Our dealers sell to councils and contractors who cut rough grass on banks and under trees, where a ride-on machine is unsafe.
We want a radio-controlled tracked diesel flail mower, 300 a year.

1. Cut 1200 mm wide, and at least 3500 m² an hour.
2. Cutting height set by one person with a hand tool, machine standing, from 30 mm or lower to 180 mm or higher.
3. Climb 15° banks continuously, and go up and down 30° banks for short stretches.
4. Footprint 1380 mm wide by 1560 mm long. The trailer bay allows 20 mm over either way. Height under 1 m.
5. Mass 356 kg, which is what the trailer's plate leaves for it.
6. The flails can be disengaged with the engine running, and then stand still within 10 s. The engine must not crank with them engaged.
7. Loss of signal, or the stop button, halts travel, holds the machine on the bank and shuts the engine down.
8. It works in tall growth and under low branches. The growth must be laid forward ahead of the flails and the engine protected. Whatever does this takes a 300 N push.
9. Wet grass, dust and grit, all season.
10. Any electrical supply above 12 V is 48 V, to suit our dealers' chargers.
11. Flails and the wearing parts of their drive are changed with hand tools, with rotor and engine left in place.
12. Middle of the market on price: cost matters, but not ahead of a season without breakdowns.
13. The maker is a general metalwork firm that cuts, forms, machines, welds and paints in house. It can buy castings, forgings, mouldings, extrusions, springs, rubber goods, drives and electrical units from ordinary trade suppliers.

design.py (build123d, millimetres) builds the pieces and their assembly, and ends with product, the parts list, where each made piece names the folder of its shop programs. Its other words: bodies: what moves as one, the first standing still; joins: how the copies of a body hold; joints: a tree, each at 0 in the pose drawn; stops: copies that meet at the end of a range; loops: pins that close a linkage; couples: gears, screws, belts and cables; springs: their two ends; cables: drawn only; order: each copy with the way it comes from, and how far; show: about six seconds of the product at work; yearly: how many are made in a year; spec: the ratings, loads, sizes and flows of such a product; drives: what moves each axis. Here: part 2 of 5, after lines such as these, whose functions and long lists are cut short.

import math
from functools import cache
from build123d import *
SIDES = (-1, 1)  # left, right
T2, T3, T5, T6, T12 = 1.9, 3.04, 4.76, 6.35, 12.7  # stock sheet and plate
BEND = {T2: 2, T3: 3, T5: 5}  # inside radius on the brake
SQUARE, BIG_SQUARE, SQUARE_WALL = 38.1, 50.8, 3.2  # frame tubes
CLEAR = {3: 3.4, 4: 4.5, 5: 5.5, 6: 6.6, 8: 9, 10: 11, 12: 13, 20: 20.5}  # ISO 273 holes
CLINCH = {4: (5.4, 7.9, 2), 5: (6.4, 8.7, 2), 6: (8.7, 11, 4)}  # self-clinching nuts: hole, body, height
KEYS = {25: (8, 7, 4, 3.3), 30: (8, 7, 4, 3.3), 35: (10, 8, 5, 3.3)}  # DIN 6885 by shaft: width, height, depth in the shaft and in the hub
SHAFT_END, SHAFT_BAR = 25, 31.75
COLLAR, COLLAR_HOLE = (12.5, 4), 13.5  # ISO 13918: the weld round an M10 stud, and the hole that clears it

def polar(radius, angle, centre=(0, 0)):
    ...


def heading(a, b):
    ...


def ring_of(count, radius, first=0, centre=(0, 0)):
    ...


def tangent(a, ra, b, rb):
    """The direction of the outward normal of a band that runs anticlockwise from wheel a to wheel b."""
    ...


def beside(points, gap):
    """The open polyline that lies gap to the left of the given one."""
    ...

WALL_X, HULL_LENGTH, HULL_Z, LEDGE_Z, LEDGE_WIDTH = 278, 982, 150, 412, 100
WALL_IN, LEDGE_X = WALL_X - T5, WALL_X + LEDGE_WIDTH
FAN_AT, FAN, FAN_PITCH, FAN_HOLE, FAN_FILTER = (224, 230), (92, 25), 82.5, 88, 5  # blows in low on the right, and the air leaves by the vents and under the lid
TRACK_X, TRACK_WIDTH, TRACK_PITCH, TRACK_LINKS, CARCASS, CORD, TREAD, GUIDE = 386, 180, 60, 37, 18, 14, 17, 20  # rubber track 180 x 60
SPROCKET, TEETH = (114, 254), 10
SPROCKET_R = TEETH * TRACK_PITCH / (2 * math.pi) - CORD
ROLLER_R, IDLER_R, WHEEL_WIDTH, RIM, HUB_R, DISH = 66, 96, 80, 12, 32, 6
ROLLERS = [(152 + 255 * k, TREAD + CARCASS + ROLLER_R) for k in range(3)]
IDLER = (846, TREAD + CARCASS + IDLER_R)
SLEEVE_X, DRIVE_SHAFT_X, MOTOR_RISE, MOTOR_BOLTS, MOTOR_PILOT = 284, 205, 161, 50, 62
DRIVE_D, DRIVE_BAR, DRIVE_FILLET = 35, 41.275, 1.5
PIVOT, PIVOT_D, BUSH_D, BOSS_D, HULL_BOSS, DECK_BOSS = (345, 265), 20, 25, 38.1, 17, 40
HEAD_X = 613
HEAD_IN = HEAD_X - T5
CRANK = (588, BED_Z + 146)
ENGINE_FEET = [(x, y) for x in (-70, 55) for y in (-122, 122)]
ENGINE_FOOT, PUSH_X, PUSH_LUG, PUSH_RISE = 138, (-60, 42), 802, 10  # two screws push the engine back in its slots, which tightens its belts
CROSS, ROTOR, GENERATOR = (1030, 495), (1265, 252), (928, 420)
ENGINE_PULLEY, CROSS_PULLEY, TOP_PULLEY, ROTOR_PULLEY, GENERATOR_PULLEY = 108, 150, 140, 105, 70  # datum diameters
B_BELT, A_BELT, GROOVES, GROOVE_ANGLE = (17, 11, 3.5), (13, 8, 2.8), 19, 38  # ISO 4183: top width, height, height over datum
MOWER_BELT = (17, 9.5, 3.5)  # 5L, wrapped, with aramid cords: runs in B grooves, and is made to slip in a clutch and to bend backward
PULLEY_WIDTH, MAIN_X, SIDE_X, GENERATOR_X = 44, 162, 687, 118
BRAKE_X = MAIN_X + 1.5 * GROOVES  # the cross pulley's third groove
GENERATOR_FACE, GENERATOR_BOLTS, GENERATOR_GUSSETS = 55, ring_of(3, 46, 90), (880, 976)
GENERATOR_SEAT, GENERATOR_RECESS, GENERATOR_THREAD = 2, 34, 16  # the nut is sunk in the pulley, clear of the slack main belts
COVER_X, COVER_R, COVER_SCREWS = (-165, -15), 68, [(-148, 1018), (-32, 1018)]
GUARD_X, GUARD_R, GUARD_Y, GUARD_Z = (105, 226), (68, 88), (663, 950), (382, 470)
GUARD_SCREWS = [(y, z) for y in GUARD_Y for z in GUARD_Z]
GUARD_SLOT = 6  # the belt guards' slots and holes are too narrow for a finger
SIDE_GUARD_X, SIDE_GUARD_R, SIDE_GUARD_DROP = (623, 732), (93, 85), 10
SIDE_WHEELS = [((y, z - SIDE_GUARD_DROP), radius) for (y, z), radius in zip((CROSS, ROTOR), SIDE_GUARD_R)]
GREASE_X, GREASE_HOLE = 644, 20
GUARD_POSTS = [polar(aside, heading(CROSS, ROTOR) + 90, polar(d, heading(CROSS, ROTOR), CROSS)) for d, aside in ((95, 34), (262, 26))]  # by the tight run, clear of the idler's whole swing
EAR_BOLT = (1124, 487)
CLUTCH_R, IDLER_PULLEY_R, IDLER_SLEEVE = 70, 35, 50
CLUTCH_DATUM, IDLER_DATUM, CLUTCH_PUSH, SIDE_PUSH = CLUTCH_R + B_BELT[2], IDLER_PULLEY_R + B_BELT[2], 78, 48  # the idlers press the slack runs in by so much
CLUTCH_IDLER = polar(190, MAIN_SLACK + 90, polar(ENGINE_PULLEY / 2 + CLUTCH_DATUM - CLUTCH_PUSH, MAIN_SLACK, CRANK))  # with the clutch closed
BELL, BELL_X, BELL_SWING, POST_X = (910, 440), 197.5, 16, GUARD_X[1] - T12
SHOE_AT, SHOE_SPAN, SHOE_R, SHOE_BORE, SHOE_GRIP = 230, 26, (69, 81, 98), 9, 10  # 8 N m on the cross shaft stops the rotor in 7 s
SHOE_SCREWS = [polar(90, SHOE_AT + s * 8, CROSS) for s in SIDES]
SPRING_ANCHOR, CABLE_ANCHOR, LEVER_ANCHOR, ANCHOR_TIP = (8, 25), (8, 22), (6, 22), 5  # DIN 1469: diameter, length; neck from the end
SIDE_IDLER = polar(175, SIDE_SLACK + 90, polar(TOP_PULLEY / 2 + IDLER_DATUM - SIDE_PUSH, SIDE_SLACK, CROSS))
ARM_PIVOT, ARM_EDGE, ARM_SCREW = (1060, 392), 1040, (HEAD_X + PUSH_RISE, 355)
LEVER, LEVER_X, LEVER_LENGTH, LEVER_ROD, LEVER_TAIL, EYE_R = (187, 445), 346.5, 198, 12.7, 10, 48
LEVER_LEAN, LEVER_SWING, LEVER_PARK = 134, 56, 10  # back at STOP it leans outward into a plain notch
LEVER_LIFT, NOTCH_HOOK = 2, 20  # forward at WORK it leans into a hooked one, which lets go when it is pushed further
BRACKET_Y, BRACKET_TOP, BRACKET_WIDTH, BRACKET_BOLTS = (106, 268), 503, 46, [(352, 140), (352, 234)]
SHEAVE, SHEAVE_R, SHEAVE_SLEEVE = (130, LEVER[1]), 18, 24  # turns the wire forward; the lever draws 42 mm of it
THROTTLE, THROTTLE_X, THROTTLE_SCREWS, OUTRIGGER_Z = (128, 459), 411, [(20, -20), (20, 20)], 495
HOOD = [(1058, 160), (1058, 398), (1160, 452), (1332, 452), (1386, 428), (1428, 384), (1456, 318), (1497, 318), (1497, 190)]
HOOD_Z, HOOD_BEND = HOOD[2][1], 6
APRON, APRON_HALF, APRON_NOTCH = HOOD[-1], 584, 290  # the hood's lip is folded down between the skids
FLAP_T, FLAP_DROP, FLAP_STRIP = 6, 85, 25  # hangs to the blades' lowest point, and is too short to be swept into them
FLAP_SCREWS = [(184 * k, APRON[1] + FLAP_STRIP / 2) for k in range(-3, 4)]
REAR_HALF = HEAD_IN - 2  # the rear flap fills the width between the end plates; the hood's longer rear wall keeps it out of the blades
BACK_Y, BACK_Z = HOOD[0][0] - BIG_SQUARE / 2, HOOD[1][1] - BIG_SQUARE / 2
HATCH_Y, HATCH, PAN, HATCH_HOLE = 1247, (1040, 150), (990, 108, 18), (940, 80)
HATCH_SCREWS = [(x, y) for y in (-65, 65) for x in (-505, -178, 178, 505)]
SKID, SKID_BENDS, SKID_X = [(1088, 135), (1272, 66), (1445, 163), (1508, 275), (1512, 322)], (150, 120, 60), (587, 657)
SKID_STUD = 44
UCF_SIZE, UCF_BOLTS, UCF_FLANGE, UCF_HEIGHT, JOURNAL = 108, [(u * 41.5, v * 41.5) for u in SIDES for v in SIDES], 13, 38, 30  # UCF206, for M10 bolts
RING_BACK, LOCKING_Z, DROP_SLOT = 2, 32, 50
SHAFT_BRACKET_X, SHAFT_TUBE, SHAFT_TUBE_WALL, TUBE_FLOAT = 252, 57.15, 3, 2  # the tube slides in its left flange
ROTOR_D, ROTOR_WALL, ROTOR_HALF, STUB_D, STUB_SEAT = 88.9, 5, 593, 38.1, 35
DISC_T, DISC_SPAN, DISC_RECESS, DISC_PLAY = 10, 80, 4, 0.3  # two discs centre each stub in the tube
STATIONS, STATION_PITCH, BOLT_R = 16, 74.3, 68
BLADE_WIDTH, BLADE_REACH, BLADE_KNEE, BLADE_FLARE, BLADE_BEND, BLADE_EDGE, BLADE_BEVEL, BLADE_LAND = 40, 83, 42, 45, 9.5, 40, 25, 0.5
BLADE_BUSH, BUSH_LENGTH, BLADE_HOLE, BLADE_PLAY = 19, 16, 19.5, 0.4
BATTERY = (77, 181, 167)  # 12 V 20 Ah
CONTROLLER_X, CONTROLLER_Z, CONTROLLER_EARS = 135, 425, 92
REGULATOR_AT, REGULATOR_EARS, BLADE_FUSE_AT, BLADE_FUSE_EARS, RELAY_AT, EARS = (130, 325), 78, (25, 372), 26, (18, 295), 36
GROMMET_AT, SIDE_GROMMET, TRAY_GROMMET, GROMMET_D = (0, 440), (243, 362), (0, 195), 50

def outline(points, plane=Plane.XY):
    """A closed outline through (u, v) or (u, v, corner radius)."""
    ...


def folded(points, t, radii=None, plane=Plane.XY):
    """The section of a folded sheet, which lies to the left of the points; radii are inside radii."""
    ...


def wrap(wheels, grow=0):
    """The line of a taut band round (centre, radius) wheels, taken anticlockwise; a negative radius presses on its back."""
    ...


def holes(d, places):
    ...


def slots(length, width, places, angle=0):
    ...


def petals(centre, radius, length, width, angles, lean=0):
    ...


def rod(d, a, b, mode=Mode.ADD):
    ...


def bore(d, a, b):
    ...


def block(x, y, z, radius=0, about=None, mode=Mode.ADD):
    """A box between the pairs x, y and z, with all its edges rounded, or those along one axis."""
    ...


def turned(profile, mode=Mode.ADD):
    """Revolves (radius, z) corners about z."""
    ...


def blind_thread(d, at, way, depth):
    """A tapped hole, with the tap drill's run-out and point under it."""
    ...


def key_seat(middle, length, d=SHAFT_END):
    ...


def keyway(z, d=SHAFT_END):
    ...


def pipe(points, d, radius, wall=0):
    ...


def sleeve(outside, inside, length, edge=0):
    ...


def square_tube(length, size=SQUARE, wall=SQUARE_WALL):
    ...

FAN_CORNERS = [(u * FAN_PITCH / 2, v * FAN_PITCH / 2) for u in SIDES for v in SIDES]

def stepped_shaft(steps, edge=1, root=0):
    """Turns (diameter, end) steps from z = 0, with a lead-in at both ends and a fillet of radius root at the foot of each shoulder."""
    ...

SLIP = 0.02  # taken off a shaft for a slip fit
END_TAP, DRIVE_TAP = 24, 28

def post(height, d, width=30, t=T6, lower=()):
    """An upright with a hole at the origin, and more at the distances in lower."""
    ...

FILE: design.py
# Flail head
def make_hood():
    with BuildPart() as hood:
        extrude(folded(HOOD[::-1], T3, [HOOD_BEND] * (len(HOOD) - 2), plane=Plane.YZ), amount=HEAD_IN, both=True)
        with BuildSketch(Plane.XY.offset(HOOD_Z)):
            with Locations((0, HATCH_Y)):
                RectangleRounded(*HATCH_HOLE, 20)
                with Locations(*HATCH_SCREWS):
                    Circle(CLINCH[6][0] / 2)
        extrude(amount=-T3, mode=Mode.SUBTRACT)
        with BuildSketch(Plane.XZ.offset(-APRON[0])):
            for s in SIDES:
                add(outline([(s * APRON_HALF, 0), (s * HEAD_X, 0), (s * HEAD_X, APRON_NOTCH), (s * APRON_HALF, APRON_NOTCH, 5)][::s]))
            with Locations(*FLAP_SCREWS):
                Circle(CLEAR[6] / 2)
        extrude(amount=T3, mode=Mode.SUBTRACT)
        for x, z in FLAP_SCREWS:
            bore(CLEAR[6], (x, HOOD[0][0], z), (x, HOOD[0][0] + T3, z))
    return hood.part


def flap_band(low, t, half=APRON_HALF):
    with BuildPart() as part:
        with BuildSketch():
            add(outline([(-half, low, 5), (half, low, 5), (half, APRON[1] + FLAP_STRIP, 5), (-half, APRON[1] + FLAP_STRIP, 5)]))
            holes(CLEAR[6], FLAP_SCREWS)
        extrude(amount=t)
    return part.part


def make_front_flap():
    return flap_band(APRON[1] - FLAP_DROP, FLAP_T)


def make_flap_strip():
    return flap_band(APRON[1], T3)


def make_rear_flap():
    return flap_band(APRON[1] - FLAP_DROP, FLAP_T, REAR_HALF)


def make_rear_strip():
    return flap_band(APRON[1], T3, REAR_HALF)


def end_plate(driven):
    keel = beside(SKID, 22)
    ear = [(1140, 462), (1140, 512, 10), (1090, 512, 8), (1090, 555, 12), (970, 555, 12), (970, 436, 12), (1000, 406)] if driven else [(1105, 462, 40), (1052, 406), (1000, 406, 5)]
    with BuildPart() as plate:
        with BuildSketch():
            add(outline([(1000, 338, 8), (1017, 332), (1020, 302, 5), (1052, 302), (1052, 186, 5), (*keel[1], 130), (*keel[2], 100), (1497, 300), (1500, 322), (1466, 322), (1436, 390, 90), (1345, 462, 130), *ear]))
            with Locations((ROTOR[0], ROTOR[1] - 100)):
                SlotCenterToCenter(200, DROP_SLOT, rotation=90, mode=Mode.SUBTRACT)
            for centre in (ROTOR, CROSS)[:1 + driven]:
                holes(CLEAR[10], [(centre[0] + u, centre[1] + v) for u, v in UCF_BOLTS])
            if driven:
                holes(DROP_SLOT, [CROSS])
                holes(CLEAR[8], [EAR_BOLT])
        extrude(amount=T5)
    return plate.part


def make_left_end_plate():
    return end_plate(False)


def make_right_end_plate():
    return end_plate(True)


def make_slot_filler():
    with BuildPart() as filler:
        with BuildSketch():
            add(outline([(-56, -26, 5), (-56, -60, 5), (-36, -70), (-36, -146, 5), (36, -146, 5), (36, -70), (56, -60, 5), (56, -26, 5)]))
            holes(CLEAR[10], [p for p in UCF_BOLTS if p[1] < 0])
        extrude(amount=T2)
    return filler.part


def make_back_tube():
    with BuildPart() as tube:
        add(square_tube(2 * HEAD_IN, BIG_SQUARE))
        for x, y in COVER_SCREWS:
            bore(8, (y - BACK_Y, 0, x + HEAD_IN), (y - BACK_Y, BIG_SQUARE, x + HEAD_IN))
    return tube.part


def make_platform():
    with BuildPart() as platform:
        with BuildSketch():
            add(outline([(-230, 1003, 3), (230, 1003, 3), (230, 1048, 3), (-230, 1048, 3)]))
            holes(6, COVER_SCREWS)
        extrude(amount=T6)
    return platform.part


def make_hatch_frame():
    with BuildPart() as frame:
        with BuildSketch():
            RectangleRounded(*HATCH, 8)
            RectangleRounded(*HATCH_HOLE, 20, mode=Mode.SUBTRACT)
            holes(CLEAR[6], HATCH_SCREWS)
        extrude(amount=T2)
    return frame.part


def make_hatch_pan():
    x, y, z = PAN[0] / 2, PAN[1] / 2, PAN[2]
    corner = BEND[T2] + T2 + 1
    with BuildPart() as pan:
        extrude(folded([(y, 0), (y, z), (-y, z), (-y, 0)], T2, plane=Plane.YZ), amount=x - corner, both=True)
        extrude(folded([(x, 0), (x, z), (-x, z), (-x, 0)], T2, plane=Plane.XZ), amount=y - corner, both=True)
    return pan.part


def make_skid():
    with BuildPart() as skid:
        extrude(folded(SKID, T5, SKID_BENDS), amount=SKID_X[1] - SKID_X[0])
    return skid.part


def make_skid_tab():
    foot = T5 - SKID_STUD
    with BuildPart() as tab:
        with BuildSketch():
            add(outline([(-26, foot), (26, foot), (13, 16, 10), (-13, 16, 10)]))
            holes(COLLAR_HOLE, [(0, 0)])
        extrude(amount=T5)
    return tab.part


def make_shaft_bracket():
    (y0, z0), (y1, z1) = [(y - CROSS[0], z - CROSS[1]) for y, z in HOOD[1:3]]
    slope = (z1 - z0) / (y1 - y0)
    with BuildPart() as bracket:
        with BuildSketch():
            add(outline([(y0 - BIG_SQUARE + 4, z0), (y0, z0), (75, z0 + slope * (75 - y0)), (58, 58, 12), (-58, 58, 12), (-58, -62, 12)]))
            holes(DROP_SLOT, [(0, 0)])
            holes(CLEAR[10], UCF_BOLTS)
        extrude(amount=T5)
    return bracket.part


def tube_flange(hole):
    with BuildPart() as flange:
        with BuildSketch():
            RectangleRounded(UCF_SIZE + 4, UCF_SIZE + 4, 12)
            holes(hole, [(0, 0)])
            holes(CLEAR[10], UCF_BOLTS)
        extrude(amount=T6)
    return flange.part


def make_tube_flange():
    return tube_flange(DROP_SLOT)


def make_loose_flange():
    return tube_flange(SHAFT_TUBE + 0.5)


SHAFT_TUBE_X = SHAFT_BRACKET_X + T5 + TUBE_FLOAT
SHAFT_TUBE_LENGTH = HEAD_IN - T6 - SHAFT_TUBE_X


def make_shaft_tube():
    return sleeve(SHAFT_TUBE, SHAFT_TUBE - 2 * SHAFT_TUBE_WALL, SHAFT_TUBE_LENGTH)


CROSS_START = MAIN_X - PULLEY_WIDTH / 2 + 1
CROSS_SHAFT = SIDE_X + PULLEY_WIDTH / 2 - 1 - CROSS_START
CROSS_JOURNALS = (SHAFT_BRACKET_X - RING_BACK - CROSS_START, CROSS_START + CROSS_SHAFT - HEAD_X - RING_BACK)
PULLEY_KEY = 36


def make_cross_shaft():
    seat = PULLEY_WIDTH - 1
    with BuildPart() as shaft:
        stepped_shaft([(SHAFT_END - SLIP, seat + GROOVES), (JOURNAL - SLIP, CROSS_JOURNALS[0]), (SHAFT_BAR, CROSS_SHAFT - CROSS_JOURNALS[1]), (JOURNAL - SLIP, CROSS_SHAFT - seat), (SHAFT_END - SLIP, CROSS_SHAFT)])
        for end, way in ((0, 1), (CROSS_SHAFT, -1)):
            key_seat(end + way * (PULLEY_WIDTH / 2 - 1), PULLEY_KEY)
            blind_thread(10, (0, 0, end), (0, 0, way), END_TAP)
    return shaft.part


ARM_RECESS = (14, 4.5)  # for the stud's weld


def make_tension_arm():
    y, z, edge = SIDE_IDLER[0] - ARM_PIVOT[0], SIDE_IDLER[1] - ARM_PIVOT[1], ARM_EDGE - ARM_PIVOT[0]
    with BuildPart() as arm:
        with BuildSketch():
            add(outline([(edge, 19, 14), (edge, -58, 14), (y + 4, z - 24, 14), (y + 28, z + 2, 14), (14, 19, 14)]))
            holes(CLEAR[10], [(0, 0)])
            holes(12, [(y, z)])
        extrude(amount=T12)
        d, depth = ARM_RECESS
        turned([(0, 0), (d / 2, 0), (d / 2, depth), (0, depth + 0.3 * d)], Mode.SUBTRACT)
    return arm.part


def make_screw_lug():
    return post(PUSH_RISE, 10, 26, T12)


ARM_SPACER = SIDE_X - IDLER_SLEEVE / 2 - HEAD_X - T12


def make_arm_spacer():
    return sleeve(25, CLEAR[12], ARM_SPACER, 0.4)


GUARD_PILLAR = SIDE_GUARD_X[1] - HEAD_X


def make_guard_pillar():
    with BuildPart() as pillar:
        stepped_shaft([(19.05, GUARD_PILLAR)], 0.5)
        blind_thread(8, (0, 0, GUARD_PILLAR), (0, 0, -1), 18)
    return pillar.part


# Rotor
def make_rotor_tube():
    return sleeve(ROTOR_D, ROTOR_D - 2 * ROTOR_WALL, 2 * ROTOR_HALF)


def make_rotor_disc():
    return sleeve(ROTOR_D - 2 * ROTOR_WALL - DISC_PLAY, STUB_SEAT + 0.05, DISC_T, 0.8)


DISC_X = [ROTOR_HALF - DISC_RECESS - DISC_T - back for back in (DISC_SPAN, 0)]
STUB_X, CENTRE_HOLE = DISC_X[0] - 6, 4
STUB_BODY = HEAD_X + RING_BACK - STUB_X
STUB_STEPS = [(STUB_SEAT, DISC_X[0] + DISC_T - STUB_X), (STUB_D, DISC_X[1] - STUB_X), (STUB_SEAT, STUB_BODY)]
DRIVE_STUB = SIDE_X + PULLEY_WIDTH / 2 - 1 - STUB_X
FREE_SEATS = [(JOURNAL - SLIP, HEAD_X + UCF_HEIGHT - STUB_X)]  # the seats are ground in one line once the rotor is welded and straightened
DRIVE_SEATS = [(JOURNAL - SLIP, SIDE_X - PULLEY_WIDTH / 2 - STUB_X), (SHAFT_END - SLIP, DRIVE_STUB)]


def make_free_stub():
    with BuildPart() as stub:
        stepped_shaft(STUB_STEPS + FREE_SEATS)
        end = FREE_SEATS[-1][1]
        turned([(0, end), (0, end - CENTRE_HOLE * math.cos(math.radians(30))), (CENTRE_HOLE / 2, end)], Mode.SUBTRACT)
    return stub.part


def make_drive_stub():
    with BuildPart() as stub:
        stepped_shaft(STUB_STEPS + DRIVE_SEATS)
        key_seat(SIDE_X - STUB_X, PULLEY_KEY)
        blind_thread(10, (0, 0, DRIVE_STUB), (0, 0, -1), END_TAP)
    return stub.part


def make_balance_weight():
    with BuildPart() as weight:
        with BuildSketch():
            add(outline([(30, -24), (56, -24, 8), (56, 24, 8), (30, 24)]))
            holes(ROTOR_D, [(0, 0)])
        extrude(amount=T12)
    return weight.part


def make_rotor_lug():
    with BuildPart() as lug:
        with BuildSketch():
            add(outline([(30, -25), (BOLT_R + 17, -15, 12), (BOLT_R + 17, 15, 12), (30, 25)]))
            holes(ROTOR_D, [(0, 0)])
            holes(12.4, [(BOLT_R, 0)])
        extrude(amount=T6)
    return lug.part


def make_blade_bush():
    return sleeve(BLADE_BUSH, 12.2, BUSH_LENGTH, 0.4)


def blade_outline(length):
    half = BLADE_WIDTH / 2
    with BuildSketch() as sketch:
        add(outline([(-half, -half, half - 1), (length, -half), (length, half), (-half, half, half - 1)]))
        holes(BLADE_HOLE, [(0, 0)])
    return sketch.sketch


def bevels(leg):
    """Grinds both cutting edges of the leg whose plane stands on its tip, x pointing outward."""
    run = (T5 - BLADE_LAND) / math.tan(math.radians(BLADE_BEVEL))
    for s in SIDES:
        edge = s * BLADE_WIDTH / 2
        extrude(outline([(edge, BLADE_LAND), (edge, T5), (edge - s * run, T5)], Plane(leg.origin, leg.y_dir, leg.x_dir)), amount=-BLADE_EDGE, mode=Mode.SUBTRACT)


def straight_blade_blank():
    with BuildPart() as blade:
        extrude(blade_outline(BLADE_REACH), amount=T5)
    return blade.part


def make_straight_blade():
    with BuildPart() as blade:
        add(straight_blade_blank())
        bevels(Plane((BLADE_REACH, 0, 0)))
    return blade.part


BLADE_TIP = polar(52, BLADE_FLARE, (BLADE_KNEE + 4, 0))
BLADE_LEG = Plane((BLADE_TIP[0], 0, BLADE_TIP[1]), (math.cos(math.radians(BLADE_FLARE)), 0, math.sin(math.radians(BLADE_FLARE))), (-math.sin(math.radians(BLADE_FLARE)), 0, math.cos(math.radians(BLADE_FLARE))))


def bent_blade_blank():
    with BuildPart() as blade:
        extrude(folded([(-BLADE_WIDTH / 2, 0), (BLADE_KNEE + 4, 0), BLADE_TIP], T5, [BLADE_BEND], Plane.XZ), amount=BLADE_WIDTH / 2, both=True)
        extrude(blade_outline(2 * BLADE_REACH), amount=BLADE_REACH, mode=Mode.INTERSECT)
    return blade.part


def make_bent_blade():
    with BuildPart() as blade:
        add(bent_blade_blank())
        bevels(BLADE_LEG)
    return blade.part


# Guards
def band(pieces, width):
    """A rolled strip: its outer face runs anticlockwise through lines (a, b) and arcs (centre, radius, from, to)."""
    with BuildPart() as strip:
        with BuildSketch():
            with BuildLine():
                ends = []
                for gap in (0, T2):
                    edges = [Line(*beside(p, gap)) if len(p) == 2 else CenterArc(p[0], p[1] - gap, p[2], (p[3] - p[2]) % 360) for p in pieces]
                    ends.append((edges[0] @ 0, edges[-1] @ 1))
                for a, b in zip(*ends):
                    Line(a, b)
            make_face()
        extrude(amount=width)
    return strip.part


MAIN_TOP = tangent(CROSS, GUARD_R[1], CRANK, GUARD_R[0])


def make_main_guard():
    rear, front = GUARD_R
    nose, tail = polar(front, -10, CROSS), polar(rear, 185, CRANK)
    return band([[polar(50, -100, nose), nose], (CROSS, front, -10, MAIN_TOP), [polar(front, MAIN_TOP, CROSS), polar(rear, MAIN_TOP, CRANK)], (CRANK, rear, MAIN_TOP, 185), [tail, polar(25, 275, tail)]], GUARD_X[1] - GUARD_X[0])


def make_main_guard_face():
    rise = MAIN_TOP - 90
    with BuildPart() as face:
        with BuildSketch():
            make_face(wrap([(CRANK, GUARD_R[0]), (CROSS, GUARD_R[1])]))
            add(outline([(CRANK[0], CRANK[1] - GUARD_R[0]), (972, CRANK[1] - GUARD_R[0]), (972, CROSS[1]), CRANK]))
            add(outline([(972, 340), (1140, 340), (1140, 556), (972, 556, 15)]), mode=Mode.SUBTRACT)
            petals(CRANK, 40, 30, GUARD_SLOT, range(20, 360, 45), 50)
            for k in range(5):
                y, z = polar(105 + 56 * k, rise, (CRANK[0], CRANK[1] + 36))
                slots(30, GUARD_SLOT, [(y + 7, z - 2)], -41)
            for k in range(7):
                slots(46 + 4 * k, GUARD_SLOT, [(685 + 38 * k, 410 + 3.5 * k)], 60)
            holes(CLEAR[6], GUARD_SCREWS)
        extrude(amount=T2)
    return face.part


def make_side_guard():
    (upper, top), (lower, low) = SIDE_WHEELS
    under, over = tangent(upper, top, lower, low), tangent(lower, low, upper, top)
    start, end = polar(low, under, lower), polar(top, under, upper)
    line = [[polar(-95, under + 90, start), start], (lower, low, under, over), [polar(low, over, lower), polar(top, over, upper)], (upper, top, over, under), [end, polar(45, under + 90, end)]]
    with BuildPart() as guard:
        add(band(line, SIDE_GUARD_X[1] - SIDE_GUARD_X[0]))
        bore(GREASE_HOLE, *[(*polar(r, 90, upper), GREASE_X - SIDE_GUARD_X[0]) for r in (top - 5, top + 5)])
    return guard.part


def make_side_guard_face():
    down = heading(CROSS, ROTOR)
    with BuildPart() as face:
        with BuildSketch():
            make_face(wrap(SIDE_WHEELS))
            for (centre, _), radius in zip(SIDE_WHEELS, (52, 46)):
                petals(centre, radius, 34, GUARD_SLOT, [down + a for a in (70, 110, 250, 290)])
                holes(GUARD_SLOT, [polar(s * 44, down, centre) for s in SIDES] + [centre])
            holes(CLEAR[8], GUARD_POSTS)
        extrude(amount=T2)
    return face.part


PLATFORM_Z, FACE_SCREW = HOOD[1][1] + T6, (28, -41)


def make_generator_cover():
    y, z = GENERATOR
    with BuildPart() as cover:
        add(band([[(y + COVER_R, z - 6), (y + COVER_R, z)], (GENERATOR, COVER_R, 0, 130), [polar(COVER_R, 130, GENERATOR), polar(45, 220, polar(COVER_R, 130, GENERATOR))]], COVER_X[1] - COVER_X[0]))
        extrude(folded([(y + COVER_R - T2, z - 6), (y + COVER_R - T2, PLATFORM_Z), (1031, PLATFORM_Z)], T2), amount=COVER_X[1] - COVER_X[0])
        for x, y in COVER_SCREWS:
            bore(CLEAR[6], (y, PLATFORM_Z, x - COVER_X[0]), (y, PLATFORM_Z + T2, x - COVER_X[0]))
    return cover.part


def make_generator_cover_face():
    with BuildPart() as face:
        with BuildSketch():
            Circle(COVER_R)
            tail = polar(45, 220, polar(COVER_R, 130))
            add(outline([polar(COVER_R, 130), (*tail, 3), (tail[0], -50, 8), (COVER_R, -50, 8), (COVER_R, 0)]))
            add(outline([(-90, -50), (-90, -80), (90, -80), (90, -50)]), mode=Mode.SUBTRACT)
            petals((0, 4), 28, 30, 5, range(0, 360, 45))
            holes(CLEAR[5], [FACE_SCREW])
        extrude(amount=T2)
    return face.part


# Clutch lever
def lever_way(angle, park=0):
    """Along the lever at that angle in the side view, leaning outward by park."""
    return Vector(math.sin(math.radians(park)), *polar(math.cos(math.radians(park)), angle))


def touching(way, z, along):
    """Where a level edge at height z meets the lever, which lies to the left of the edge."""
    foot = Vector(LEVER_X, *LEVER) + Vector(*polar(1, along)).cross(way).normalized() * (LEVER_ROD / 2 + 0.05)
    return foot + way * ((z - foot.Z) / way.Z)


def make_lever_bracket():
    inner, (rear, front), low = LEDGE_X - BRACKET_WIDTH, BRACKET_Y, BRACKET_TOP - T3
    stop, work, pushed = [lever_way(LEVER_LEAN - swing, LEVER_PARK) for swing in (0, LEVER_SWING, LEVER_SWING + LEVER_LIFT)]
    left, lip = LEVER_X - LEVER_ROD / 2 - 0.05, LEVER_X + LEVER_ROD / 2 + 0.5
    back, rest, end = touching(stop, BRACKET_TOP, 0).Y, touching(stop, low, 180).Y + 1, touching(pushed, BRACKET_TOP, 180).Y
    deep, shallow, catch = touching(stop, BRACKET_TOP, 90).X, touching(work, BRACKET_TOP, 90).X + 0.5, touching(work, low, -NOTCH_HOOK)
    hook = [(x, catch.Y - (x - catch.X) * math.tan(math.radians(NOTCH_HOOK)), 0.5) for x in (lip, shallow)]
    with BuildPart() as bracket:
        extrude(folded([(inner, LEDGE_Z), (LEDGE_X, LEDGE_Z), (LEDGE_X, BRACKET_TOP), (inner, BRACKET_TOP)], T3, plane=Plane.XZ.offset(-front)), amount=front - rear)
        extrude(outline([(left, back, 2), (deep, back, 2), (deep, rest, 0.5), (lip, rest, 0.5), *hook, (shallow, end, 4), (left, end, 4)], Plane.XY.offset(BRACKET_TOP)), amount=-T3, mode=Mode.SUBTRACT)
        for x, y in BRACKET_BOLTS:
            bore(CLEAR[8], (x, y, LEDGE_Z), (x, y, LEDGE_Z + T3))
        for d, at in ((HUB_D + 0.25, LEVER), (CLEAR[8], SHEAVE)):
            bore(d, (LEDGE_X - T3, *at), (LEDGE_X, *at))
    return bracket.part


def make_throttle_bracket():
    y, z = THROTTLE
    with BuildPart() as bracket:
        extrude(folded([(THROTTLE_X, z - 30), (THROTTLE_X, OUTRIGGER_Z), (LEDGE_X, OUTRIGGER_Z)], T3, plane=Plane.XZ.offset(-y - 50)), amount=64)
        extrude(outline([(LEDGE_X, y + 50), (THROTTLE_X - 9, y + 33), (THROTTLE_X, y + 33), (THROTTLE_X, y + 50)]), amount=OUTRIGGER_Z, mode=Mode.SUBTRACT)
        for u, v in THROTTLE_SCREWS:
            bore(CLEAR[5], (THROTTLE_X - T3, y + u, z + v), (THROTTLE_X, y + u, z + v))
    return bracket.part


HUB_D, HUB_STEM, FORK, FORK_SLOT, FORK_PIN, HUB_THREAD = 25.4, 14, (-9, 14), (LEVER_ROD + 0.2, 9), 6, 16
LEVER_BOSS = LEDGE_X + 2 - LEVER_X - FORK[1] - 0.1
HUB_SHOULDER = FORK[1] + LEVER_BOSS + 0.2


def make_lever_boss():
    return sleeve(HUB_D, HUB_STEM, LEVER_BOSS)


def make_lever_hub():
    r, end = HUB_STEM / 2 - 0.03, HUB_SHOULDER + HUB_THREAD
    with BuildPart() as hub:
        turned([(0, FORK[0]), (HUB_D / 2, FORK[0]), (HUB_D / 2, FORK[1]), (r, FORK[1]), (r, HUB_SHOULDER), (3.9, HUB_SHOULDER), (3.9, HUB_SHOULDER + 3), (5, HUB_SHOULDER + 3), (5, end - 1), (4, end), (0, end)])
        block((-HUB_D, HUB_D), (-FORK_SLOT[0] / 2, FORK_SLOT[0] / 2), (FORK[0], FORK_SLOT[1]), mode=Mode.SUBTRACT)
        bore(FORK_PIN, (0, -HUB_D, 0), (0, HUB_D, 0))
    return hub.part


KNOB_THREAD, ROD_LENGTH = 18, LEVER_TAIL + LEVER_LENGTH


def make_lever_rod():
    with BuildPart() as shaft:
        stepped_shaft([(LEVER_ROD, ROD_LENGTH - KNOB_THREAD), (7.8, ROD_LENGTH - KNOB_THREAD + 3), (10, ROD_LENGTH)])
        bore(FORK_PIN + 0.1, (0, -LEVER_ROD, LEVER_TAIL), (0, LEVER_ROD, LEVER_TAIL))
        bore(LEVER_ANCHOR[0], (-LEVER_ROD, 0, LEVER_TAIL + EYE_R), (LEVER_ROD, 0, LEVER_TAIL + EYE_R))
    return shaft.part


# Standard parts
HEX = {4: (7, 2.8, 3.2, 5), 5: (8, 3.5, 4.7, 6.2), 6: (10, 4, 5.2, 7), 8: (13, 5.3, 6.8, 9.2), 10: (16, 6.4, 8.4, 11.4), 12: (18, 7.5, 10.8, 14.4), 16: (24, 10, 14.8, 19.2), 20: (30, 12.5, 18, 24)}  # flats, head, nut, locknut
WASHER = {8: (8.4, 16, 1.6), 10: (10.5, 20, 2), 12: (13, 24, 2.5)}
SHIM = (13, 19, 1.5)  # DIN 988


def hexagon(flats, height):
    corner = flats / math.sqrt(3)
    with BuildPart() as head:
        with BuildSketch():
            RegularPolygon(corner, 6)
        extrude(amount=height)
        turned([(0, 0), (corner + 0.1, 0), (corner + 0.1, height - 0.07 * flats), (flats / 2 - 0.1, height), (0, height)], Mode.INTERSECT)
    return head.part


def shank(d, length):
    turned([(0, 0), (0, -length), (d / 2 - 0.5, -length), (d / 2, 0.5 - length), (d / 2, 0)])


@cache
def bolt(d, length):
    with BuildPart() as part:
        add(hexagon(*HEX[d][:2]))
        shank(d, length)
    return part.part


@cache
def nut(d, lock=True):
    flats, _, plain, tall = HEX[d]
    with BuildPart() as part:
        add(hexagon(flats, plain))
        if lock:
            turned([(0, plain), (0.47 * flats, plain), (0.4 * flats, tall), (0, tall)])
        bore(d, (0, 0, 0), (0, 0, tall))
    return part.part


@cache
def screw(d, length, head="button"):
    across, high = {"button": (1.9 * d if d < 6 else 1.75 * d, 0.55 * d), "cap": (1.5 * d + 1, d), "pan": (2 * d if d > 3 else 5.6, 0.78 * d)}[head]
    with BuildPart() as part:
        turned([(0, 0), (across / 2, 0), (across / 2, high, 0.1 * d if head == "cap" else 0.8 * high), (0, high)])
        with BuildSketch(Plane.XY.offset(high)):
            RegularPolygon(0.4 * d, 6)
        extrude(amount=-0.55 * high, mode=Mode.SUBTRACT)
        shank(d, length)
    return part.part


@cache
def washer(inside, outside, thick):
    return sleeve(outside, inside, thick)


@cache
def pin(d, length):
    with BuildPart() as part:
        rod(d, (0, 0, 0), (0, 0, length))
    return part.part


@cache
def key(length, d=SHAFT_END):
    width, height, depth, _ = KEYS[d]
    with BuildPart() as part:
        with BuildSketch(Plane.YZ.offset(d / 2 - depth)):
            SlotOverall(length, width, rotation=90)
        extrude(amount=height)
    return part.part


@cache
def stud(d, length):
    with BuildPart() as part:
        shank(d, length)
    return part.part


@cache
def weld_stud(length):
    with BuildPart() as part:
        turned([(0, 0), (COLLAR[0] / 2, 0), (COLLAR[0] / 2, COLLAR[1] - 1), (5, COLLAR[1]), (5, length - 0.5), (4.5, length), (0, length)])
    return part.part


def make_jack_head():
    with BuildPart() as part:
        add(hexagon(HEX[16][0], 13))
        rod(22, (0, 0, 13), (0, 0, 19))
        with BuildSketch(Plane.XY.offset(13)):
            with PolarLocations(0, 3):
                Rectangle(30, 4.5)
        extrude(amount=6, mode=Mode.SUBTRACT)
        bore(16, (0, 0, 0), (0, 0, 19))
    return part.part


NECK = 0.7  # of a necked pin's diameter


def anchor(d, length):
    r, neck = d / 2, length - ANCHOR_TIP
    with BuildPart() as part:
        turned([(0, 0), (r, 0), (r, neck - 2.5), (NECK * r, neck - 1.5), (NECK * r, neck + 1.5), (r, neck + 2.5), (r, length), (0, length)])
    return part.part


def make_cable_adjuster():
    with BuildPart() as part:
        add(bolt(8, 30))
        rod(10, (0, 0, 5), (0, 0, 14))
        bore(5.4, (0, 0, -30), (0, 0, 14))
    return part.part


@cache
def clinch_nut(d):
    hole, body, high = CLINCH[d]
    with BuildPart() as part:
        turned([(d / 2, -0.9), (hole / 2, -0.9), (hole / 2, 0), (body / 2, 0), (body / 2, high), (d / 2, high)])
    return part.part


def make_pivot_bush():
    r = (BUSH_D + 0.04) / 2  # ISO 2795, r7
    with BuildPart() as bush:
        turned([(PIVOT_D / 2, 0), (r, 0), (r, 25), (16, 25), (16, 28), (PIVOT_D / 2, 28)])
    return bush.part


CAP_D, CAP_SEAT = 62, 27


def make_flange_housing():
    with BuildPart() as housing:
        with BuildSketch():
            RectangleRounded(UCF_SIZE, UCF_SIZE, 12)
            holes(12, UCF_BOLTS)
        extrude(amount=UCF_FLANGE)
        turned([(0, UCF_FLANGE), (43, UCF_FLANGE), (40, 30, 4), (0, 30)])
        rod(7, (0, 38, 21), (0, 53, 21))  # grease nipple
        bore(44.1, (0, 0, 0), (0, 0, UCF_HEIGHT))
        bore(CAP_D, (0, 0, CAP_SEAT), (0, 0, UCF_HEIGHT))
    return housing.part


def make_bearing_cap():
    r = CAP_D / 2
    with BuildPart() as cap:
        turned([(r - 1, 0), (r, 0), (r, 18, 5), (0, 18), (0, 17), (r - 1, 17, 4)])
    return cap.part


def make_flange_ring():
    with BuildPart() as ring:
        add(sleeve(44, JOURNAL, UCF_HEIGHT - RING_BACK))
        bore(6, (0, 0, LOCKING_Z), (0, 22, LOCKING_Z))
    return ring.part


# Belts, pulleys and tracks
def v_section(belt, radius, z, wider=0):
    width, high, over = belt
    top, low = width / 2 + wider, width / 2 + wider - high * math.tan(math.radians(GROOVE_ANGLE / 2))
    return [(radius + over, z - top), (radius + over, z + top), (radius + over - high, z + low), (radius + over - high, z - low)]


def pulley(datum, grooves, z, hole=SHAFT_END, dished=True, flush=False):
    """grooves: (belt, z) each. A flush one has only the seam of its bush in the first face."""
    rim = datum / 2 + B_BELT[2]
    with BuildPart() as part:
        turned([(hole / 2, z[0]), (rim, z[0]), (rim, z[1]), (hole / 2, z[1])])
        for belt, middle in grooves:
            turned(v_section((belt[0] + 0.69 * (4.5 - belt[2]), belt[1] + 7 - belt[2], 4.5), datum / 2, middle), Mode.SUBTRACT)
        if dished:
            for face, depth in ((z[0], 4), (z[1], -(z[1] - z[0] - 16))):
                edge = 28 if flush and depth > 0 else rim - 19
                turned([(25, face), (edge, face), (edge - 1, face + depth), (26, face + depth)], Mode.SUBTRACT)
        if hole == SHAFT_END:
            keyway(z)
    return part.part


TWO_GROOVES, PULLEY_FACES = [(B_BELT, s * GROOVES / 2) for s in SIDES], (-PULLEY_WIDTH / 2, PULLEY_WIDTH / 2)
ENGINE_SHOULDER = 104


def make_engine_pulley():
    return pulley(ENGINE_PULLEY, [*TWO_GROOVES, (A_BELT, GENERATOR_X - MAIN_X)], (ENGINE_SHOULDER - MAIN_X, PULLEY_FACES[1]))


def make_cross_pulley():
    return pulley(CROSS_PULLEY, [*TWO_GROOVES, (B_BELT, BRAKE_X - MAIN_X)], (PULLEY_FACES[0], PULLEY_FACES[1] + GROOVES), flush=True)

def make_brake_shoe():
    (tip, neck, back), face = SHOE_R, BELL_X - BRAKE_X
    (rim, _), (_, top), (_, low), _ = v_section((B_BELT[0], CROSS_PULLEY / 2 + B_BELT[2] - tip, B_BELT[2]), CROSS_PULLEY / 2, 0, -0.02)
    with BuildPart() as shoe:
        revolve(outline([(tip, -low), (rim, -top), (back, -top), (back, face), (neck, face), (neck, top), (rim, top), (tip, low)], Plane.XZ.rotated((0, 0, SHOE_AT - SHOE_SPAN / 2))), Axis.Z, SHOE_SPAN)
        for y, z in SHOE_SCREWS:
            at = (y - CROSS[0], z - CROSS[1])
            bore(CLEAR[5], (*at, -top), (*at, face))
            bore(SHOE_BORE, (*at, -top), (*at, face - SHOE_GRIP))
    return shoe.part


def make_top_pulley():
    return pulley(TOP_PULLEY, TWO_GROOVES, PULLEY_FACES)


def make_rotor_pulley():
    return pulley(ROTOR_PULLEY, TWO_GROOVES, PULLEY_FACES)


def v_belt(belt, *wheels):
    (centre, radius), normal = wheels[0], tangent(*wheels[0], *wheels[1])
    with BuildPart() as part:
        sweep(outline(v_section(belt, radius, 0), Plane((*centre, 0), (*polar(1, normal), 0), (*polar(1, normal - 90), 0))), wrap(wheels))
    return part.part


def make_main_belt():
    return v_belt(MOWER_BELT, (CRANK, ENGINE_PULLEY / 2), (CLUTCH_IDLER, -CLUTCH_DATUM), (CROSS, CROSS_PULLEY / 2))


def make_side_belt():
    return v_belt(MOWER_BELT, (CROSS, TOP_PULLEY / 2), (SIDE_IDLER, -IDLER_DATUM), (ROTOR, ROTOR_PULLEY / 2))


def make_generator_belt():
    return v_belt(A_BELT, (CRANK, ENGINE_PULLEY / 2), (GENERATOR, GENERATOR_PULLEY / 2))


def make_idler_pulley():
    r = IDLER_PULLEY_R
    with BuildPart() as part:
        turned([(10.05, -14), (r - 4, -14), (r - 3, -21), (r, -21), (r, 21), (r - 3, 21), (r - 4, 14), (10.05, 14)])
    return part.part


def make_clutch_pulley():
    r = CLUTCH_R
    with BuildPart() as part:
        turned([(10.05, -14), (22, -14), (24, -1.5), (r - 2, -1.5), (r - 2, -21), (r, -21), (r, 21), (r - 2, 21), (r - 2, 1.5), (24, 1.5), (22, 14), (10.05, 14)])
    return part.part


def make_sheave():
    root, rim = SHEAVE_R - 2.6, SHEAVE_R + 2.5
    with BuildPart() as part:
        turned([(7.05, -5), (rim, -5), (rim, -4), (root, -2.6, 2), (root, 2.6, 2), (rim, 4), (rim, 5), (7.05, 5)])
    return part.part


def idler_sleeve(length):
    return sleeve(20, 12.2, length)


TRACK_WHEELS = [(SPROCKET, SPROCKET_R), (ROLLERS[0], ROLLER_R), (IDLER, IDLER_R)]
FIRST_TOOTH = 144


def track_places(offset):
    """A plane on the inner face at each link, x along the run and y inward; offset in links from the first tooth."""
    normals = [tangent(*a, *b) for a, b in zip(TRACK_WHEELS, TRACK_WHEELS[1:] + TRACK_WHEELS[:1])]
    runs = []
    for k, (centre, r) in enumerate(TRACK_WHEELS):
        ahead, r_ahead = TRACK_WHEELS[(k + 1) % len(TRACK_WHEELS)]
        runs.append((math.radians((normals[k] - normals[k - 1]) % 360) * (r + CORD), centre, r, normals[k - 1], True))
        runs.append((math.dist(polar(r, normals[k], centre), polar(r_ahead, normals[k], ahead)), centre, r, normals[k], False))
    length, places = sum(run[0] for run in runs), []
    start = math.radians((FIRST_TOOTH - normals[-1]) % 360) * (SPROCKET_R + CORD)
    for link in range(TRACK_LINKS):
        s = (start + (link + offset) * length / TRACK_LINKS) % length
        for span, centre, r, normal, curved in runs:
            if s <= span:
                normal += math.degrees(s / (r + CORD)) * curved
                places.append(Location((*polar(s * (not curved), normal + 90, polar(r, normal, centre)), 0), (0, 0, normal + 90)))
                break
            s -= span
    return places


def make_track():
    half, tip = TRACK_WIDTH / 2, -CARCASS - TREAD
    with BuildPart() as lug:
        extrude(outline([(-16, 3 - CARCASS), (-8, tip), (8, tip), (16, 3 - CARCASS)], Plane.XY.offset(34)), amount=half - 34)
        extrude(outline([(-8, 5 - CARCASS), (-2, tip), (19, tip), (25, 6 - CARCASS)], Plane.XY.offset(12)), amount=34)
        extrude(outline([(tip - 1, half - 26), (tip + 7, half), (tip - 1, half)], Plane.YZ), amount=30, both=True, mode=Mode.SUBTRACT)
    with BuildPart() as guide:
        extrude(outline([(-12, -3), (12, -3), (6, GUIDE), (-6, GUIDE)], Plane.XY.offset(9)), amount=14)
    with BuildPart() as window:
        block((-17, 17), (-CARCASS - 2, 4), (-8, 8))
    with BuildPart() as track:
        extrude(Face(wrap(TRACK_WHEELS, CARCASS), [wrap(TRACK_WHEELS)]), amount=half, both=True)
        add([place * window.part for place in track_places(0)], mode=Mode.SUBTRACT)
        add([place * Rot(0, turn, 0) * part for turn, shift in ((0, 0.25), (180, 0.75)) for part, offset in ((lug.part, shift), (guide.part, 0.5)) for place in track_places(offset)])
        block((IDLER[0] - IDLER_R, IDLER[0] + IDLER_R), (-TREAD, 0), (-half, half), mode=Mode.SUBTRACT)  # the floor flattens the lugs
    return track.part


# Track gearmotor: z outward from the wall's inner face, y up
CASE_Z, MOTOR_Z, COWL_Z, SLEEVE_D, SLEEVE_Z = -86, -180, -256, 50, -70
GLAND_R, GLAND_Z, GLAND_DROP = 67, -164, 40


def make_gear_case():
    with BuildPart() as case:
        turned([(0, T5), (MOTOR_PILOT / 2, T5), (MOTOR_PILOT / 2, 0), (60, 0), (60, -45), (0, -45)])
        extrude(Face(wrap([((0, 0), 60), ((0, MOTOR_RISE), 54)])).moved(Pos(0, 0, -45)), amount=CASE_Z + 45, dir=(0, 0, 1))
        for x, y in ring_of(4, 46, 45, (0, MOTOR_RISE)):
            rod(10, (x, y, -45), (x, y, -39))
        bore(SLEEVE_D + 0.1, (0, 0, T5), (0, 0, CASE_Z))
        for x, y in ring_of(4, MOTOR_BOLTS, 45):
            bore(10, (x, y, 0), (x, y, -22))
    return case.part


def make_track_motor():
    with BuildPart() as motor:
        with BuildSketch(Plane.XY.offset(MOTOR_Z)):
            Circle(55)
            with PolarLocations(57, 24):
                Rectangle(10, 4)
        extrude(amount=CASE_Z - MOTOR_Z)
        rod(18, (0, 50, GLAND_Z), (0, GLAND_R, GLAND_Z))
    return motor.part


def make_motor_cowl():
    with BuildPart() as cowl:
        turned([(0, MOTOR_Z), (61, MOTOR_Z), (59, COWL_Z + 22), (46, COWL_Z, 6), (0, COWL_Z)])
        with BuildSketch(Plane.XY.offset(COWL_Z)):
            with GridLocations(12, 12, 5, 5):
                Rectangle(8, 8)
        extrude(amount=4, mode=Mode.SUBTRACT)
    return cowl.part


SLEEVE_END = SLEEVE_X - WALL_IN


def make_output_sleeve():
    r, lead = DRIVE_D / 2, DRIVE_FILLET + 0.2
    with BuildPart() as output:
        turned([(r, SLEEVE_Z), (SLEEVE_D / 2, SLEEVE_Z), (SLEEVE_D / 2, SLEEVE_END), (r + lead, SLEEVE_END), (r, SLEEVE_END - lead)])
        keyway((SLEEVE_Z, SLEEVE_END), DRIVE_D)
    return output.part


# Engine: the origin lies on the crankshaft
FOOT_Z, FOOT_HEIGHT, MUFFLER, CLEANER, STARTER, SOLENOID = -146, 16, (-173, 232), (-271, -28), (-146, 69), (-206, 62)
TANK = ((-140, 110), (80, 218), (150, 330))


@cache
def make_crankcase():
    with BuildPart() as case:
        block((-95, 85), (-100, 100), (-135, 118), 40, Axis.X)
        block((-95, 80), (-ENGINE_FOOT, ENGINE_FOOT), (FOOT_Z, FOOT_Z + FOOT_HEIGHT), 12, Axis.Z)
        block((85, 93), (-88, 88), (-105, 105), 45, Axis.X)
        rod(76, (93, 0, 0), (99, 0, 0))
        for y, z in ((-92, 70), (-98, 0), (-92, -70), (92, 70), (98, 0), (92, -70), (-45, 110), (45, 110)):
            rod(22, (60, y, z), (92, y, z))
            rod(13, (92, y, z), (98, y, z))
        block((-68, 50), (-58, 58), (118, 242), 22, Axis.Z)
        for z in range(128, 240, 14):
            block((-80, 60), (-72, 70), (z, z + 4), 22, Axis.Z)
        block((-78, 52), (-72, 66), (242, 282), 12, Axis.Z)
        block((-62, 38), (-30, 62), (282, 338), 14)
        block((-66, 42), (-34, 66), (282, 296), 12, Axis.Z)
        for x in (-62, 38):
            rod(18, (x, -55, 282), (x, -55, 294))
        rod(34, (-20, 12, 338), (-20, 12, 339.5))
        for x, y, z in ((-48, 24, 338), (18, 24, 338), (-62, -55, 294), (38, -55, 294), (-28, -56, 282), (8, -56, 282)):  # bolts of rocker cover, head and injector
            add(Pos(x, y, z - 1) * hexagon(12, 8))
        rod(20, (-10, -48, 280), (-10, -62, 322))  # injector
        add(pipe([(-10, -60, 316), (-10, -60, 345), (45, -30, 318), (72, 20, 270), (70, 66, 112)], 6, 12))
        rod(30, (38, 30, 312), (56, 30, 312))
        rod(9, (49, 26, 312), (62, -4, 342))  # decompression lever
        rod(44, (-78, -5, 262), (-140, -5, 262))
        block((-146, -140), (-40, 30), (236, 288), 14, Axis.X)
        for y, z in ((-30, 277), (20, 277)):
            rod(11, (-140, y, z), (-133, y, z))
        for x in (-62, 18):
            add(pipe([(x, 50, 325), (x, 76, 346), (x, 112, 346), (x, 112, 330)], 13, 10))  # tank hangers
        rod(22, (50, -95, -70), (50, -135, -35))  # oil filler
        for x, y in ENGINE_FEET:
            bore(CLEAR[10], (x, y, FOOT_Z), (x, y, FOOT_Z + FOOT_HEIGHT))
        bore(30.1, (-40, 0, 0), (99, 0, 0))
    return case.part


CRANK_END, CRANK_KEY = MAIN_X + PULLEY_WIDTH / 2 - 1, 56


def make_crankshaft():
    with BuildPart() as shaft:
        turned([(0, -39.9), (15, -39.9), (15, ENGINE_SHOULDER), (SHAFT_END / 2, ENGINE_SHOULDER), (SHAFT_END / 2, CRANK_END), (0, CRANK_END)])
        key_seat(MAIN_X - 16, CRANK_KEY)
        bore(10, (0, 0, CRANK_END), (0, 0, CRANK_END - 28))
    return shaft.part


@cache
def make_fuel_tank():
    with BuildPart() as tank:
        block(*TANK, 26)
        block((TANK[0][0] - 5, TANK[0][1] + 5), (122, 126), (TANK[2][0] - 5, TANK[2][1] + 5), 30, Axis.Y)
        add(make_crankcase(), mode=Mode.SUBTRACT)
    return tank.part


def make_fuel_cock():
    with BuildPart() as cock:
        rod(26, (-90, 180, TANK[2][0]), (-90, 180, 136))
        block((-100, -80), (170, 190), (112, 136), 3)
        block((-112, -100), (177, 183), (104, 128), 2)
        rod(9, (-90, 180, 112), (-90, 180, 92))
    return cock.part


def make_return_hose():
    with BuildPart() as hose:
        add(pipe([(-14, -58, 303), (-50, -88, 303), (-112, -60, 305), (-112, 90, 296)], 9, 22))
        add([make_crankcase(), make_fuel_tank()], mode=Mode.SUBTRACT)
    return hose.part


def make_lever_tip():
    with BuildPart() as tip:
        rod(12, (59, 3, 335), (66.5, -14.5, 352.5))
        add(make_crankcase(), mode=Mode.SUBTRACT)
    return tip.part


def make_tank_cap():
    with BuildPart() as cap:
        turned([(0, 0), (30, 0), (30, 26, 5), (0, 28)])
        for x, y in ring_of(8, 35):
            bore(14, (x, y, 6), (x, y, 30))
    return cap.part


def make_fan_housing():
    with BuildPart() as housing:
        extrude(outline([(150, 10, 80), (125, -135, 90), (-110, -135, 110), (-182, 50, 50), (-172, 110, 40), (-100, 192, 50), (55, 222, 30), (76, 146, 10), (170, 128, 20)], Plane.YZ.offset(-95)), amount=-80)
        fillet(housing.faces().sort_by(Axis.X)[0].edges(), 9)
        revolve(outline([(-175, 0), (-175, 108), (-232, 102, 14), (-250, 52, 20), (-250, 0)]), Axis.X)
        rod(86, (-250, 0, 0), (-252, 0, 0))
        with BuildSketch(Plane.YZ.offset(-195)):
            with PolarLocations(103, 11, 110, 100):
                Rectangle(20, 7)
            with PolarLocations(103, 4, 40, 36):
                Rectangle(20, 7)
        extrude(amount=-45, mode=Mode.SUBTRACT)
        for y, z in ((155, 108), (-126, 148), (-150, 20), (116, -72), (88, 76)):
            rod(15, (-170, y, z), (-180, y, z))
    return housing.part


def make_air_cleaner():
    x, y = CLEANER
    with BuildPart() as can:
        turned([(0, 113), (54, 113, 8), (57, 180), (65, 182), (65, 192), (62, 194), (62, 276, 6), (48, 280), (48, 298), (60, 300), (60, 334), (66, 336), (66, 342), (50, 346), (42, 354), (0, 355)])
    with BuildPart() as cleaner:
        add(Pos(x, y, 0) * can.part)
        rod(46, (x + 40, y + 10, 258), (-160, -5, 262))
        block((-162, -146), (-38, 28), (238, 286), 14, Axis.X)
        for s in SIDES:
            block((x - 9, x + 9), (y + s * 54, y + s * 71), (152, 205), 3)
        block((x - 10, x + 10), (y + 54, y + 72), (305, 335), 3)
    return cleaner.part


def make_muffler():
    y, z = MUFFLER
    with BuildPart() as can:
        revolve(outline([(-166, 0), (-166, 32), (-168, 34), (-168, 50), (-164, 54), (-164, 66), (-166, 66), (-166, 72), (104, 72), (104, 67), (98, 65), (100, 48), (107, 42), (107, 34), (104, 31), (104, 24), (107, 21), (107, 17), (135, 17), (135, 14), (90, 14), (90, 0)]), Axis.X)
        for angle in (20, 55, 90, 125, 160, 195):
            for x in range(-139, 70, 50):
                bore(19, (x, *polar(66, angle)), (x, *polar(75, angle)))
        for x, angle in ((-105, 72), (42, 72), (-55, 178), (45, 178)):
            rod(12, (x, *polar(70, angle)), (x, *polar(77, angle)))
    with BuildPart() as muffler:
        add(Pos(0, y, z) * can.part)
        add(pipe([(52, -15, 258), (88, -15, 256), (80, y + 58, z + 8)], 38, 24))
        add(make_crankcase(), mode=Mode.SUBTRACT)
    return muffler.part


def make_cylinder_shroud():
    with BuildPart() as shroud:
        extrude(folded([(-95, -74.5), (62.5, -74.5), (62.5, 8)], T2, [22]), amount=100)
        rod(11, (62.5, -2, 12), (67, -2, 12))
    return shroud.part


def make_starter_motor():
    with BuildPart() as starter:
        rod(74, (-95, *STARTER), (52, *STARTER))
        rod(80, (52, *STARTER), (62, *STARTER))
        rod(36, (62, *STARTER), (72, *STARTER))
        rod(50, (-62, *SOLENOID), (14, *SOLENOID))
        rod(10, (14, *SOLENOID), (28, *SOLENOID))
        block((-95, -78), (-130, -100), (40, 76))
    return starter.part


# Generator, z along its shaft from the mounting face
def make_generator():
    with BuildPart() as case:
        turned([(0, -205), (50, -205), (57, -192), (57, -150), (54, -150), (54, -45), (57, -45), (57, 0), (25, 0), (25, 46), (0, 46)])
        bore(17.1, (0, 0, -30), (0, 0, 46))
        for x, y in GENERATOR_BOLTS:
            bore(8, (x, y, 0), (x, y, -18))
    return case.part


GENERATOR_NECK = GENERATOR_X - GENERATOR_FACE + GENERATOR_SEAT - 1


def make_generator_rotor():
    z, end = GENERATOR_X - GENERATOR_FACE, GENERATOR_NECK + GENERATOR_THREAD
    with BuildPart() as rotor:
        turned([(0, -29.9), (8.5, -29.9), (8.5, z - 10), (7.5, z - 10), (7.5, GENERATOR_NECK), (6, GENERATOR_NECK), (6, end), (0, end)])
        block((6.2, 8), (-8, 8), (z - 10, GENERATOR_NECK), mode=Mode.SUBTRACT)
    return rotor.part


def make_generator_pulley():
    with BuildPart() as part:
        add(pulley(GENERATOR_PULLEY, [(A_BELT, 0)], (-10, 10), 15, False))
        block((6.2, 8), (-6, 6), (-10, 10))
        bore(GENERATOR_RECESS, (0, 0, GENERATOR_SEAT), (0, 0, 10))
    return part.part


# Electrics
TERMINALS = (22, BATTERY[1] / 2 - 12)


def make_battery():
    w, l, h = BATTERY
    with BuildPart() as battery:
        block((-w / 2, w / 2), (-l / 2, l / 2), (0, h), 4, Axis.Z)
        block((-w / 2, w / 2), (l / 2 - 24, l / 2), (h - 10, h), mode=Mode.SUBTRACT)
        for s in SIDES:
            rod(12, (s * TERMINALS[0], TERMINALS[1], h - 10), (s * TERMINALS[0], TERMINALS[1], h - 2))
    return battery.part


def eared_case(size, ears, d, fins=0):
    """A case on z = 0 with a screw ear at each end along x."""
    l, w, h = size
    with BuildPart() as case:
        block((-l / 2, l / 2), (-w / 2, w / 2), (0, h), 3, Axis.Z)
        block((-ears - 7, ears + 7), (-8, 8), (0, 3), 3, Axis.Z)
        for k in range(fins):
            y = (k + 0.5) * w / fins - w / 2
            block((-l / 2, l / 2), (y - 2, y + 2), (h - 7, h), mode=Mode.SUBTRACT)
        for s in SIDES:
            bore(CLEAR[d], (s * ears, 0, 0), (s * ears, 0, 3))
    return case.part


def make_controller():
    return eared_case((168, 90, 40), CONTROLLER_EARS, 5, 9)


def make_regulator():
    return eared_case((140, 90, 42), REGULATOR_EARS, 5, 9)


def make_receiver():
    return eared_case((52, 30, 16), EARS, 4)


def make_contactor():
    return eared_case((56, 46, 52), EARS, 4)


def make_fuse():
    return eared_case((58, 26, 24), EARS, 4)


def make_shunt():
    return eared_case((58, 20, 24), EARS, 4)


def make_breaker():
    with BuildPart() as breaker:
        add(eared_case((58, 44, 36), EARS, 4))
        rod(9, (-14, 0, 36), (-14, 0, 42))
        block((2, 20), (-4, 4), (36, 44), 2)
    return breaker.part


def make_start_relay():
    return eared_case((34, 28, 45), BLADE_FUSE_EARS, 4)


SWITCH_LENGTH, SWITCH_NUT = 34, 4


def make_switch_nut():
    with BuildPart() as part:
        add(hexagon(17, SWITCH_NUT))
        bore(12, (0, 0, 0), (0, 0, SWITCH_NUT))
    return part.part


def make_fan():
    size, thick = FAN
    with BuildPart() as fan:
        with BuildSketch():
            RectangleRounded(size, size, 4)
            holes(FAN_HOLE, [(0, 0)])
            holes(CLEAR[4], FAN_CORNERS)
            Circle(18)
            with PolarLocations(31, 7):
                Rectangle(28, 2, rotation=15)
        extrude(amount=thick)
    return fan.part


def make_fan_filter():
    with BuildPart() as guard:
        with BuildSketch():
            RectangleRounded(FAN[0] + 2, FAN[0] + 2, 4)
            holes(CLEAR[4], FAN_CORNERS)
            for y in range(-36, 37, 8):
                slots(2 * math.sqrt((FAN_HOLE / 2) ** 2 - y ** 2), 6, [(0, y)])
        extrude(amount=FAN_FILTER)
    return guard.part


def make_blade_fuse():
    return eared_case((38, 18, 24), BLADE_FUSE_EARS, 4)


def make_grommet():
    r = GROMMET_D / 2
    with BuildPart() as grommet:
        turned([(r - 4, -3), (r + 4, -3), (r + 4, 0), (r, 0), (r, T3), (r + 4, T3), (r + 4, T3 + 3), (r - 4, T3 + 3)])
    return grommet.part
